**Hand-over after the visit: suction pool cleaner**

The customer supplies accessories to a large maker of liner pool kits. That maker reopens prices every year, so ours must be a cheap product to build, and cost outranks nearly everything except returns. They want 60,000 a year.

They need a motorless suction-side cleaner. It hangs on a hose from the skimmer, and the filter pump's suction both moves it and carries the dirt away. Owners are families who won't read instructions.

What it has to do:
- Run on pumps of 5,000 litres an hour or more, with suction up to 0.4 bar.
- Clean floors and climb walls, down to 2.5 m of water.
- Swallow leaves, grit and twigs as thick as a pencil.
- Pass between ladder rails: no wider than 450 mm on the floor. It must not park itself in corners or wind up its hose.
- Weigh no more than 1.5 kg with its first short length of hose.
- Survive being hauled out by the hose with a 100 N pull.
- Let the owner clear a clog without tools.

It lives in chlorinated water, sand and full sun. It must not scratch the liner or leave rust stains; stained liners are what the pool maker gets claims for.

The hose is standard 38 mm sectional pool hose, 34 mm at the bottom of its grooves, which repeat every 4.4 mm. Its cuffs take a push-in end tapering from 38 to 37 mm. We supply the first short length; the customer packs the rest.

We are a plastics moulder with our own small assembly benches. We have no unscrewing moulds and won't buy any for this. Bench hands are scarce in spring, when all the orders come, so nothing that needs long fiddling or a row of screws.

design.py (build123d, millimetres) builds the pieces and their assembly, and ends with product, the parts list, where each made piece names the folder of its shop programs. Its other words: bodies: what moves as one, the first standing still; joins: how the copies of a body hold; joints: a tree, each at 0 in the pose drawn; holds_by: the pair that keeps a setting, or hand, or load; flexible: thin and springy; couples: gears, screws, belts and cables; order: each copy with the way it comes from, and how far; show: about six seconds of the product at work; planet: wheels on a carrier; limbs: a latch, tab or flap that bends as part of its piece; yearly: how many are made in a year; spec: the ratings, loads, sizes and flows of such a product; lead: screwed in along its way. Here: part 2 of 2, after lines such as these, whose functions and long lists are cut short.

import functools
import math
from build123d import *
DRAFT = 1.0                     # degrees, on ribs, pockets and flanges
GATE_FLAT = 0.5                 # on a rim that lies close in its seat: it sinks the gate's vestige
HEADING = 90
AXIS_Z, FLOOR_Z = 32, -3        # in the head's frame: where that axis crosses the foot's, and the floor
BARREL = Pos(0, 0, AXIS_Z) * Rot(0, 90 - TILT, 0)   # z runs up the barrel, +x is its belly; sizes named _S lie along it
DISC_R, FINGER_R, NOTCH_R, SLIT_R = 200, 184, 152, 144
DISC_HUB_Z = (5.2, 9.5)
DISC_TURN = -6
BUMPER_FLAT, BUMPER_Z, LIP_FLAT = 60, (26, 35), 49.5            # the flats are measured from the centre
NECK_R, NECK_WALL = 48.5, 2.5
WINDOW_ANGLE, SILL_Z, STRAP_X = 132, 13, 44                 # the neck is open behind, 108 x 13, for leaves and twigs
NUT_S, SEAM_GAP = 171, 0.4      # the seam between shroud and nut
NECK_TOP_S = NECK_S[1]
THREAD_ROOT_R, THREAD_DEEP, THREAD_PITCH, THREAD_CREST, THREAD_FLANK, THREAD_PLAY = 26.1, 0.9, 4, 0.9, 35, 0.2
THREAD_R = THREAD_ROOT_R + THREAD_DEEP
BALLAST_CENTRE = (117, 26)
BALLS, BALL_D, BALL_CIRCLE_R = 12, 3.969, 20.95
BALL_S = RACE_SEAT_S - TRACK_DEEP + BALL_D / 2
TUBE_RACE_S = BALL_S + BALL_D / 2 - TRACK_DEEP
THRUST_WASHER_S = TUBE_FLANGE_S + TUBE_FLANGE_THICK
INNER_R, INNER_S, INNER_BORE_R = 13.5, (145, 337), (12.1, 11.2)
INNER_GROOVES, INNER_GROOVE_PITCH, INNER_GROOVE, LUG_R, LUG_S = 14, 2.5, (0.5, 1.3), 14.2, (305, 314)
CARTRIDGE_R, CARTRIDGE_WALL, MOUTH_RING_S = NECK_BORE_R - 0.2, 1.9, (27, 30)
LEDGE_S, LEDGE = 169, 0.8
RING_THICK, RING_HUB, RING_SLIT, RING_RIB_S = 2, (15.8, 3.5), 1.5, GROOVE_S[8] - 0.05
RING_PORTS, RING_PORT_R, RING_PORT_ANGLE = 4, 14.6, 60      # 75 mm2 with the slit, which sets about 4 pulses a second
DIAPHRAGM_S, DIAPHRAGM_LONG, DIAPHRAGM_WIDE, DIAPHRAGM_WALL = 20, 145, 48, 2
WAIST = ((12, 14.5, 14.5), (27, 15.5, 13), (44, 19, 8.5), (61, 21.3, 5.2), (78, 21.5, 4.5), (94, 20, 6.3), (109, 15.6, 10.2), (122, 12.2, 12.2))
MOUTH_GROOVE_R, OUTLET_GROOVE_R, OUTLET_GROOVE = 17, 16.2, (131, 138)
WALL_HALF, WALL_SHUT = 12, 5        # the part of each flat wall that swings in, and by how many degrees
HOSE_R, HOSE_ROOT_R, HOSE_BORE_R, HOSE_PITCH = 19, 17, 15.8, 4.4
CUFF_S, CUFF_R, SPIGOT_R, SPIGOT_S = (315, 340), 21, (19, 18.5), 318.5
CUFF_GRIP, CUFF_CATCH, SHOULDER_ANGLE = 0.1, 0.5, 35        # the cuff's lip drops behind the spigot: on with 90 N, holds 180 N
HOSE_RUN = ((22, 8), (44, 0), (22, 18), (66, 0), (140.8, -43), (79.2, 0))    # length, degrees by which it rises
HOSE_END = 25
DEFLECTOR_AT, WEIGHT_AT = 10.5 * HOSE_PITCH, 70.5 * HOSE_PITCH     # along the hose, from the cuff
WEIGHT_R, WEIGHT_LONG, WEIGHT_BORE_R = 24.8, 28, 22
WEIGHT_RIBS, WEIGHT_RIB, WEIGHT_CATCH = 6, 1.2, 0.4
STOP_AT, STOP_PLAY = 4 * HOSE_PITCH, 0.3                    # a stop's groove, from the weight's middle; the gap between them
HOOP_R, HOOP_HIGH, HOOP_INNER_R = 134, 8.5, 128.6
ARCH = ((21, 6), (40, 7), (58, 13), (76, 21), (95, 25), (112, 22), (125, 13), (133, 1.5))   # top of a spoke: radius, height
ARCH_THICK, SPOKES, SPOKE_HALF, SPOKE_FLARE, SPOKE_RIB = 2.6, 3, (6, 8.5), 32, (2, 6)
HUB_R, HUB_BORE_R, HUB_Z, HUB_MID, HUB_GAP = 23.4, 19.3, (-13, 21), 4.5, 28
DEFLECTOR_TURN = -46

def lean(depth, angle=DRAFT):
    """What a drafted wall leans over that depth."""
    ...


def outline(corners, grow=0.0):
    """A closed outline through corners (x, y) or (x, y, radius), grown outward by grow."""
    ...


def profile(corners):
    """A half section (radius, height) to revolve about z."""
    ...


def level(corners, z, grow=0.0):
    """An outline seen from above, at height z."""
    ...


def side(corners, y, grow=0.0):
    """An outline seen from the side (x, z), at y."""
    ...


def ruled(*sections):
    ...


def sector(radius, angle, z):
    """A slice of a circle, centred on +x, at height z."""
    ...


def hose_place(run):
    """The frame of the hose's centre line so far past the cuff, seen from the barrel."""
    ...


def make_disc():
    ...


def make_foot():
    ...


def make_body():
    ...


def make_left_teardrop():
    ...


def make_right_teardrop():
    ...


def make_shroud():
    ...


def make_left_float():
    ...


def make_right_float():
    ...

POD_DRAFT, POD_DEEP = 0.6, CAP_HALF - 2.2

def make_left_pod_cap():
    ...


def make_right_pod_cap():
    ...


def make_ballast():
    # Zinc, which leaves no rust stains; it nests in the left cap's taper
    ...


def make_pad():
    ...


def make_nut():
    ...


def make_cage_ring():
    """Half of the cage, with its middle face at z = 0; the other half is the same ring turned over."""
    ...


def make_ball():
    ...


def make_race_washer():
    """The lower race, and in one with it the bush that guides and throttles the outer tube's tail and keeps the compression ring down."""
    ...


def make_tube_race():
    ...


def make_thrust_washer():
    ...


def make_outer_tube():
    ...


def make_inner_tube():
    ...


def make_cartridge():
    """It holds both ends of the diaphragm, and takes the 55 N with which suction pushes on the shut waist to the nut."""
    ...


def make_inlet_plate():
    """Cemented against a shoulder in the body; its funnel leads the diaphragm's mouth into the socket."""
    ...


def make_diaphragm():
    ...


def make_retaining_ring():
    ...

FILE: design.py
def make_compression_ring():
    bore, crest, (deep, wide) = INNER_R + 0.03, RING_RIB_S - LEDGE_S, INNER_GROOVE
    rim, (hub, long) = CARTRIDGE_R - CARTRIDGE_WALL - 0.1, RING_HUB
    with BuildPart() as ring:
        # Its rib drops into a groove of the inner tube, and the cartridge's bore keeps it shut
        revolve(profile(((bore + 0.5, -long), (hub, -long), (hub + 0.2, 0, 0.5), (rim - 0.2, 0), (rim, 0.3), (rim, RING_THICK), (bore + 0.05, RING_THICK), (bore, crest),
                         (bore - deep, crest), (bore - deep, crest - 0.3), (bore, crest - wide + 0.1), (bore + 0.03, 0.5 - long))), Axis.Z)
        # Four ports lead the hose's suction round the diaphragm, and let the inner tube's lugs pass; one is slit through
        low, high = -long - 0.5, RING_THICK + 0.5
        draft = lean(high - low)
        with PolarLocations(0, RING_PORTS):
            add(ruled(sector(RING_PORT_R, RING_PORT_ANGLE, crest), sector(RING_PORT_R + lean(high - crest), RING_PORT_ANGLE + DRAFT, high)), mode=Mode.SUBTRACT)
            # Each opens sideways through the hub, so that the diaphragm's end cannot cover it
            add(ruled(sector(hub + 1, RING_PORT_ANGLE + DRAFT, low), sector(hub + 1, RING_PORT_ANGLE, crest)), mode=Mode.SUBTRACT)
        slit = ((0, -RING_SLIT / 2), (rim + 1, -RING_SLIT / 2), (rim + 1, RING_SLIT / 2), (0, RING_SLIT / 2))
        add(ruled(level(slit, low), level(slit, high, draft)), mode=Mode.SUBTRACT)
        with Locations((GATE_FLAT - rim, 0, 0)):
            Box(1, rim, RING_THICK, align=(Align.MAX, Align.CENTER, Align.MIN), mode=Mode.SUBTRACT)
    return ring.part


# ---------------------------------------------------------------- hose and what rides on it
def make_hose():
    long = sum(length for length, _ in HOSE_RUN)
    ring = lambda place, radius: place * Wire.make_circle(radius)
    skin = [ring(Pos(0, 0, s), r) for r, s in ((CUFF_R - 0.9, CUFF_S[0]), (CUFF_R, CUFF_S[0] + 1), (CUFF_R, CUFF_S[1] - 3), (CUFF_R - 0.8, CUFF_S[1] - 2), (CUFF_R - 0.8, CUFF_S[1] - 0.3))]
    for k in range(round(long / HOSE_PITCH)):
        skin += [ring(hose_place((k + f) * HOSE_PITCH), r) for f, r in ((0.17, HOSE_R), (0.3, HOSE_ROOT_R), (0.7, HOSE_ROOT_R), (0.83, HOSE_R))]
    skin += [ring(hose_place(long + run), r) for run, r in ((0.5, SPIGOT_R[0]), (HOSE_END, SPIGOT_R[1]))]
    lip, ramp = SPIGOT_R[0] - CUFF_CATCH, CUFF_CATCH / lean(1, SHOULDER_ANGLE)
    cuff = ((lip + 0.6, CUFF_S[0]), (lip, CUFF_S[0] + 1.3), (lip, SPIGOT_S - ramp), (SPIGOT_R[0] - CUFF_GRIP, SPIGOT_S), (SPIGOT_R[1] - CUFF_GRIP, CUFF_S[1] - 0.8))
    bore = [ring(Pos(0, 0, s), r) for r, s in cuff]
    bore += [ring(hose_place(k * HOSE_PITCH * 2), HOSE_BORE_R) for k in range(round(long / HOSE_PITCH / 2))] + [ring(hose_place(long + HOSE_END), HOSE_BORE_R)]
    with BuildPart() as hose:
        add(Solid.make_loft(skin, ruled=True))
        add(Solid.make_loft(bore, ruled=True), mode=Mode.SUBTRACT)
    return hose.part


def make_hose_weight():
    # It rides on six ribs; nubs on three of them click from groove to groove of the hose, until the stops lock it in one
    half, ride = WEIGHT_LONG / 2, HOSE_R + 0.3
    edge = ((WEIGHT_BORE_R + 0.4, half, 0.4), (WEIGHT_R - 1.2, half, 0.7), (WEIGHT_R - 1.1, half - 4.5, 0.6), (WEIGHT_R - 0.5, half - 6, 2), (WEIGHT_R - 0.03, 1.2))
    with BuildPart() as weight:
        revolve(profile(((WEIGHT_BORE_R, 0), *edge, (WEIGHT_R, 0), *((c[0], -c[1], *c[2:]) for c in reversed(edge)))), Axis.Z)
        for k in range(WEIGHT_RIBS):
            nub = [(HOSE_R - WEIGHT_CATCH, 0), (HOSE_R - WEIGHT_CATCH + 0.02, 0.5), (ride, 2)] if k % 2 else [(ride, 0)]
            rows = [*nub, (ride + 0.35, half - 3), (WEIGHT_BORE_R + 0.5, half - 0.6)]
            sections = []
            for crest, z in [(r, -z) for r, z in rows[:0:-1]] + rows:
                wide = WEIGHT_RIB / 2 + lean(half - abs(z), 1.6) - 0.2
                root = wide + WEIGHT_BORE_R + 0.8 - crest
                sections.append(level(((crest, -wide), (WEIGHT_BORE_R + 0.8, -root), (WEIGHT_BORE_R + 0.8, root), (crest, wide)), z))
            add(Rot(0, 0, k * 360 / WEIGHT_RIBS) * ruled(*sections))
    return weight.part


def make_weight_stop():
    """An open clip like the deflector's hub, whose rib sits in a groove of the hose; one at each end locks the hose weight."""
    half, root = STOP_AT - WEIGHT_LONG / 2 - STOP_PLAY, HOSE_ROOT_R + 0.1
    slope = lean(half, 0.7)
    with BuildPart() as stop:
        revolve(profile(((HUB_BORE_R + slope, -half, 0.3), (HUB_R - slope, -half, 0.3), (HUB_R, 0), (HUB_R - slope, half, 0.3), (HUB_BORE_R + slope, half, 0.3),
                         (HUB_BORE_R, 0.9), (root, 0.55), (root, -0.55), (HUB_BORE_R, -0.9))), Axis.Z)
        gap = ((0, -HUB_GAP / 2 + 3), (HUB_R + 1, -HUB_GAP / 2 - 1), (HUB_R + 1, HUB_GAP / 2 + 1), (0, HUB_GAP / 2 - 3))
        add(ruled(level(gap, -half - 1, slope), level(gap, 0), level(gap, half + 1, slope)), mode=Mode.SUBTRACT)
    return stop.part


def arch(depth):
    """The spokes' arch, so far under their top."""
    top = Edge.make_spline([(r, 0, z) for r, z in ARCH])
    return Edge.make_spline([top @ (k / 16) + (top % (k / 16)).cross(Vector(0, -depth, 0)) for k in range(17)])


def arch_band(upper, lower):
    a, b = arch(upper), arch(lower)
    return Face(Wire([a, Edge.make_line(a @ 1, b @ 1), b, Edge.make_line(b @ 0, a @ 0)]))


def make_deflector():
    low, high = HUB_Z
    with BuildSketch() as windows:
        Circle(HOOP_INNER_R + 0.7)
        with PolarLocations(0, SPOKES):
            add(outline(((0, -SPOKE_HALF[0]), (HOOP_R, -SPOKE_HALF[1]), (HOOP_R, SPOKE_HALF[1]), (0, SPOKE_HALF[0]))), mode=Mode.SUBTRACT)
        fillet([v for v in windows.vertices() if math.hypot(v.X, v.Y) > HOOP_R / 2], SPOKE_FLARE)
    thick, deep = SPOKE_RIB
    with BuildPart() as rib:
        sections = []
        for k in range(9):
            p, down = arch(1) @ (0.005 + k * 0.118), deep * min(1.1, (8.6 - k) / 2) + ARCH_THICK
            tip = thick / 2 - lean(down, 2)
            sections.append(Plane.YZ.offset(p.X) * outline(((-tip, p.Z - down), (tip, p.Z - down), (thick / 2, p.Z), (-thick / 2, p.Z))))
        loft(sections)
        gusset = side(((HUB_R - 1, HUB_MID), (HUB_R + 12, HUB_MID), (HUB_R - 1, HUB_MID + 10)), 0)
        extrude(gusset, amount=thick / 2 - 0.1, both=True)
    with BuildPart() as deflector:
        revolve(arch_band(0, ARCH_THICK), Axis.Z)
        extrude(Pos(0, 0, low) * windows.sketch, amount=high - low + 10, mode=Mode.SUBTRACT)
        revolve(profile(((HOOP_R - 3.6, -0.5), (HOOP_R - 0.5, -0.5), (HOOP_R, 0.2), (HOOP_R - 0.05, 1.2), (HOOP_INNER_R + 1.4, HOOP_HIGH, 0.7), (HOOP_INNER_R - 0.8, HOOP_HIGH, 0.7))), Axis.Z)
        with PolarLocations(0, SPOKES):
            add(rib.part)
        # The hub is an open clip; a rib inside it runs in a groove of the hose
        slope = lean(high - HUB_MID, 0.7)
        revolve(profile(((HUB_BORE_R + slope, low, 0.5), (HUB_R - slope, low, 0.5), (HUB_R, HUB_MID), (HUB_R - slope, high, 0.5), (HUB_BORE_R + slope, high, 0.5),
                         (HUB_BORE_R, HUB_MID + 0.9), (HOSE_ROOT_R + 0.3, HUB_MID + 0.55), (HOSE_ROOT_R + 0.3, HUB_MID - 0.55), (HUB_BORE_R, HUB_MID - 0.9))), Axis.Z)
        gap = ((0, -HUB_GAP / 2 + 3), (HUB_R + 1, -HUB_GAP / 2 - 1), (HUB_R + 1, HUB_GAP / 2 + 1), (0, HUB_GAP / 2 - 3))
        add(Rot(0, 0, 180 / SPOKES) * ruled(level(gap, low - 1, slope), level(gap, HUB_MID), level(gap, high + 1, slope)), mode=Mode.SUBTRACT)
    return deflector.part


# ---------------------------------------------------------------- assembly
HEAD = Pos(0, 0, -FLOOR_Z) * Rot(0, 0, HEADING)
TUBE = HEAD * BARREL
DEFLECTOR = TUBE * hose_place(DEFLECTOR_AT) * Rot(0, 0, DEFLECTOR_TURN) * Pos(0, 0, -HUB_MID)
WEIGHT = TUBE * hose_place(WEIGHT_AT)


def along(s):
    """The place at s on the barrel's axis."""
    return TUBE * Pos(0, 0, s)


if __name__ == "__main__":
    ball, cage_ring, weight_stop = make_ball(), make_cage_ring(), make_weight_stop()
    assembly = Compound(children=[
        TUBE * make_body(),  # Body-1
        TUBE * make_shroud(),  # Shroud-1
        HEAD * make_foot(),  # Foot-1
        HEAD * Rot(0, 0, DISC_TURN) * make_disc(),  # Finned disc-1
        HEAD * make_left_teardrop(),  # Left teardrop-1
        HEAD * make_right_teardrop(),  # Right teardrop-1
        HEAD * make_left_float(),  # Left float-1
        HEAD * make_right_float(),  # Right float-1
        HEAD * make_left_pod_cap(),  # Left pod cap-1
        HEAD * make_right_pod_cap(),  # Right pod cap-1
        HEAD * make_ballast(),  # Ballast-1
        HEAD * Pos(BALLAST_CENTRE[0], POD_DEEP, BALLAST_CENTRE[1]) * Rot(90, 0, 0) * make_pad(),  # Pad-1
        TUBE * make_nut(),  # Nut-1
        TUBE * make_race_washer(),  # Race washer-1
        along(BALL_S) * cage_ring,  # Cage ring-1
        along(BALL_S) * Rot(180, 0, 0) * cage_ring,  # Cage ring-2
        *[along(BALL_S) * place * ball for place in PolarLocations(BALL_CIRCLE_R, BALLS)],  # Ball
        along(TUBE_RACE_S) * make_tube_race(),  # Tube race-1
        along(THRUST_WASHER_S) * make_thrust_washer(),  # Thrust washer-1
        TUBE * make_outer_tube(),  # Outer tube-1
        TUBE * make_cartridge(),  # Cartridge-1
        along(LEDGE_S) * make_compression_ring(),  # Compression ring-1
        TUBE * make_inner_tube(),  # Inner tube-1
        along(DIAPHRAGM_S) * make_diaphragm(),  # Diaphragm-1
        along(DIAPHRAGM_S + OUTLET_GROOVE[0] + 0.2) * make_retaining_ring(),  # Retaining ring-1
        TUBE * make_inlet_plate(),  # Inlet plate-1
        TUBE * make_hose(),  # Hose-1
        DEFLECTOR * make_deflector(),  # Deflector-1
        WEIGHT * make_hose_weight(),  # Hose weight-1
        WEIGHT * Pos(0, 0, -STOP_AT) * weight_stop,  # Weight stop-1
        WEIGHT * Pos(0, 0, STOP_AT) * weight_stop,  # Weight stop-2
    ])

# ---------------------------------------------------------------- product
BLUE, WHITE = "#0a84dc plastic", "#f2f1ee plastic"
UP, DOWN = list(Plane(TUBE).z_dir), list(-Plane(TUBE).z_dir)
LEFT, RIGHT = list(-Plane(HEAD).y_dir), list(Plane(HEAD).y_dir)
BALL_PLACES = {k + 1: Plane(along(BALL_S) * place) for k, place in enumerate(PolarLocations(BALL_CIRCLE_R, BALLS))}
HUB_AXIS = Plane(DEFLECTOR).z_dir
HUB_OPEN = Plane(DEFLECTOR * Rot(0, 0, 180 / SPOKES)).x_dir


def made(folder, material, finish, **more):
    return {"folder": folder, "material": material, "finish": finish, **more}


def knuckle(male):
    """The moulded thread of neck and nut."""
    return [{"male": male, "d": 2 * THREAD_R, "pitch": THREAD_PITCH, "from": [0, 0, NUT_S], "to": [0, 0, NECK_TOP_S]}]


def spot(s):
    return list(along(s).position)


def wall(name, hand):
    """One flat wall of the diaphragm's waist, which the flow draws in as far as the middle."""
    (root, wide, deep), (end, _, _) = WAIST[1], WAIST[5]
    hinge = Plane(along(DIAPHRAGM_S) * Pos(0, hand * deep * math.sqrt(1 - (WALL_HALF / wide) ** 2), root))
    box = [[-WALL_HALF, min(0, hand * DIAPHRAGM_WIDE), root], [WALL_HALF, max(0, hand * DIAPHRAGM_WIDE), end]]
    return {"name": name, "of": "Diaphragm-1", "box": box, "at": list(hinge.origin), "axis": list(hinge.x_dir * hand), "range": [0, WALL_SHUT]}


def pulse(k):
    """The waist shuts and springs open; with each jolt the disc creeps round, and hose and deflector wander."""
    turned = {"disc": 30 * (k + 1), "swivel": round(90 * math.sin(math.pi * (k + 1) / 6)), "deflector": -30 * (k + 1)}
    return [{"move": {"left wall": WALL_SHUT, "right wall": WALL_SHUT}, "seconds": 0.15},
            {"move": {"left wall": 0, "right wall": 0, **turned}, "seconds": 0.35}]


product = {
    "name": "Suction pool cleaner",
    "yearly": 60000,
    "pieces": {
        "Body": made("body", "ASA", BLUE, threads=knuckle(True)),
        "Shroud": made("shroud", "ASA", BLUE),
        "Foot": made("foot", "TPU", "#5c5e61 plastic"),
        "Finned disc": made("finned_disc", "TPU", BLUE),
        "Left teardrop": made("left_teardrop", "ASA", WHITE),
        "Right teardrop": made("right_teardrop", "ASA", WHITE),
        "Left float": made("left_float", "ASA", WHITE),
        "Right float": made("right_float", "ASA", WHITE),
        "Left pod cap": made("left_pod_cap", "ASA", WHITE),
        "Right pod cap": made("right_pod_cap", "ASA", WHITE),
        "Ballast": made("ballast", "zinc", "zinc"),
        "Pad": {"bought": "self-adhesive foam pad 16 x 3", "material": "foam", "finish": "black rubber", "grams": 0.08},
        "Nut": made("nut", "PP", BLUE, threads=knuckle(False)),
        "Race washer": made("race_washer", "acetal (POM)", WHITE),
        "Cage ring": made("cage_ring", "acetal (POM)", WHITE),
        "Ball": {"bought": "acetal bearing ball 3.969 (5/32 inch)", "material": "acetal (POM)", "finish": WHITE, "grams": 0.046},
        "Tube race": made("tube_race", "acetal (POM)", WHITE),
        "Thrust washer": made("thrust_washer", "acetal (POM)", WHITE),
        "Outer tube": made("outer_tube", "ASA", WHITE),
        "Cartridge": made("cartridge", "ABS", WHITE),
        "Compression ring": made("compression_ring", "acetal (POM)", WHITE),
        "Inner tube": made("inner_tube", "PP", WHITE),
        "Diaphragm": made("diaphragm", "silicone", "#e0b84a plastic"),
        "Retaining ring": made("retaining_ring", "acetal (POM)", WHITE),
        "Inlet plate": made("inlet_plate", "ASA", WHITE),
        "Hose": {"bought": "sectional pool hose 38 mm, leader with cuffs", "material": "LDPE", "finish": WHITE, "grams": 70, "flexible": True},
        "Deflector": made("deflector", "PP", BLUE),
        "Hose weight": made("hose_weight", "zinc", "#1f7fc8 paint"),
        "Weight stop": made("weight_stop", "PP", BLUE),
    },
    "bodies": {
        "head": ["Body-1", "Shroud-1", "Foot-1"],
        "disc": ["Finned disc-1"],
        "hose": ["Outer tube-1", "Tube race-1", "Thrust washer-1", "Hose-1", "Hose weight-1", "Weight stop-1", "Weight stop-2"],
        "cage": ["Cage ring-1", "Cage ring-2"],
        **{f"ball {k}": [f"Ball-{k}"] for k in BALL_PLACES},
        "deflector": ["Deflector-1"],
    },
    "joins": [
        ["Foot-1", "Body-1", "snap"],
        ["Left teardrop-1", "Body-1", "weld"],      # all welds are ultrasonic
        ["Right teardrop-1", "Body-1", "weld"],
        ["Left float-1", "Right float-1", "weld"],
        ["Left pod cap-1", "Right pod cap-1", "weld"],
        ["Pad-1", "Right pod cap-1", "glue"],
        ["Shroud-1", "Body-1", "glue"],             # solvent cement, ASA on ASA
        ["Inlet plate-1", "Body-1", "glue"],
        ["Cage ring-1", "Cage ring-2", "weld"],
        ["Race washer-1", "Nut-1", "snap"],
        ["Compression ring-1", "Inner tube-1", "snap"],
        ["Diaphragm-1", "Inner tube-1", "press"],
        ["Retaining ring-1", "Diaphragm-1", "press"],
        ["Cartridge-1", "Diaphragm-1", "snap"],
        ["Diaphragm-1", "Inlet plate-1", "press"],
        ["Hose-1", "Outer tube-1", "snap"],
        ["Hose weight-1", "Hose-1", "snap"],
        ["Weight stop-1", "Hose-1", "snap"],
        ["Weight stop-2", "Hose-1", "snap"],
    ],
    "joints": [
        {"name": "disc", "type": "hinge", "on": "head", "moves": "disc", "at": [0, 0, DISC_HUB_Z[0] - FLOOR_Z], "axis": [0, 0, 1]},
        {"name": "swivel", "type": "hinge", "on": "head", "moves": "hose", "at": spot(BALL_S), "axis": UP, "holds_by": "load"},
        {"name": "cage", "type": "hinge", "on": "head", "moves": "cage", "at": spot(BALL_S), "axis": UP},
        {"name": "deflector", "type": "hinge", "on": "hose", "moves": "deflector", "at": list(DEFLECTOR.position), "axis": list(HUB_AXIS)},
        *({"name": f"ball {k}", "type": "hinge", "on": "cage", "moves": f"ball {k}", "at": list(p.origin), "axis": list(p.x_dir)} for k, p in BALL_PLACES.items()),
    ],
    "couples": [
        {"follows": "cage", "drive": "swivel", "ratio": 0.5, "between": ["Ball-1", "Race washer-1"], "friction": True, "planet": True},
        *({"follows": f"ball {k}", "drive": "swivel", "ratio": -BALL_CIRCLE_R / BALL_D, "between": [f"Ball-{k}", "Tube race-1"], "friction": True, "planet": True}
          for k in BALL_PLACES),
    ],
    "limbs": [wall("left wall", -1), wall("right wall", 1)],
    # No motor, board or cable: the filter pump draws 5,000 l/h or more through the foot's window and slots, the diaphragm, the inner tube and the hose,
    # and holds disc and foot down with about 14 N. The waist then stands 0.04 bar under the chamber round it and shuts; the halted water jolts
    # the cleaner on, and suction in the chamber opens it again. About 4 % of the flow comes in through the swivel, and rinses it with clean water.
    "spec": {
        "size": [2 * DISC_R, None, None],
        "grams": 1350,
        # The 0.4 bar are suction, and the waist shuts the passage by itself
        "flows": [{"of": "water", "bar": 0.4, "in": list((HEAD * Pos(NECK_R - 1, 0, (SILL_Z + BUMPER_Z[0]) / 2)).position),
                   "out": list((TUBE * hose_place(sum(length for length, _ in HOSE_RUN))).position), "bore": 8}],
        # Hauled out by hand, by the tube or by the hose; an estimate
        "loads": [{"on": "Outer tube-1", "newtons": 100, "way": UP, "at": spot(CUFF_S[0])}, {"on": "Hose-1", "newtons": 100, "way": UP, "at": spot(CUFF_S[1])}],
    },
    "order": [
        {"group": "right cap", "steps": [
            {"put": ["Right pod cap-1"]},
            {"put": ["Pad-1"], "from": LEFT, "travel": 30}]},
        {"group": "shroud", "steps": [
            {"put": ["Shroud-1"]},
            {"put": ["Left float-1"], "from": LEFT, "travel": 60},
            {"put": ["Right float-1"], "from": RIGHT, "travel": 60},
            {"put": ["Left pod cap-1"], "from": LEFT, "travel": 60},
            {"put": ["Ballast-1"], "from": RIGHT, "travel": 70},
            {"put": ["@right cap"], "from": RIGHT, "travel": 60}]},
        {"group": "valve", "steps": [
            {"put": ["Diaphragm-1"]},
            {"put": ["Retaining ring-1"], "from": UP, "travel": 20},
            {"put": ["Inner tube-1"], "from": UP, "travel": 30},
            {"put": ["Compression ring-1"], "from": UP, "travel": 180}]},
        {"group": "cassette", "steps": [
            {"put": ["Cartridge-1"]},
            {"put": ["@valve"], "from": UP, "travel": 175}]},
        {"group": "bearing", "steps": [
            {"put": ["Cage ring-1"]},
            {"put": [f"Ball-{k}" for k in BALL_PLACES], "from": UP, "travel": 10},
            {"put": ["Cage ring-2"], "from": UP, "travel": 10}]},
        {"group": "swivel", "steps": [
            {"put": ["Outer tube-1"]},
            {"put": ["Thrust washer-1"], "from": UP, "travel": 155},
            {"put": ["Nut-1"], "from": UP, "travel": 180},
            {"put": ["Tube race-1"], "from": DOWN, "travel": 30},
            {"put": ["@bearing"], "from": DOWN, "travel": 30},
            {"put": ["Race washer-1"], "from": DOWN, "travel": 30}]},
        {"group": "leader", "steps": [
            {"put": ["Hose-1"]},
            {"put": ["Hose weight-1"], "from": list(Plane(WEIGHT).z_dir), "travel": 110},
            {"put": ["Weight stop-1", "Weight stop-2"], "from": list(-Plane(WEIGHT).x_dir), "travel": 50},
            {"put": ["Deflector-1"], "path": [list(HUB_OPEN * -50), list(HUB_AXIS * -100)]}]},
        {"put": ["Body-1"]},
        {"put": ["Left teardrop-1"], "from": LEFT, "travel": 30},
        {"put": ["Right teardrop-1"], "from": RIGHT, "travel": 30},
        {"put": ["@shroud"], "from": UP, "travel": 170},
        {"put": ["Inlet plate-1"], "from": DOWN, "travel": 100},
        {"put": ["@cassette"], "from": UP, "travel": 175},
        {"put": ["@swivel"], "path": [[3 * THREAD_PITCH * v for v in UP], [170 * v for v in UP]], "lead": THREAD_PITCH, "at": spot(NUT_S)},
        {"put": ["Foot-1"], "from": [0, 0, -1], "travel": 40},
        {"put": ["Finned disc-1"], "from": [0, 0, -1], "travel": 40},
        {"put": ["@leader"], "from": UP, "travel": 40},
    ],
    "show": [step for k in range(12) for step in pulse(k)],
}
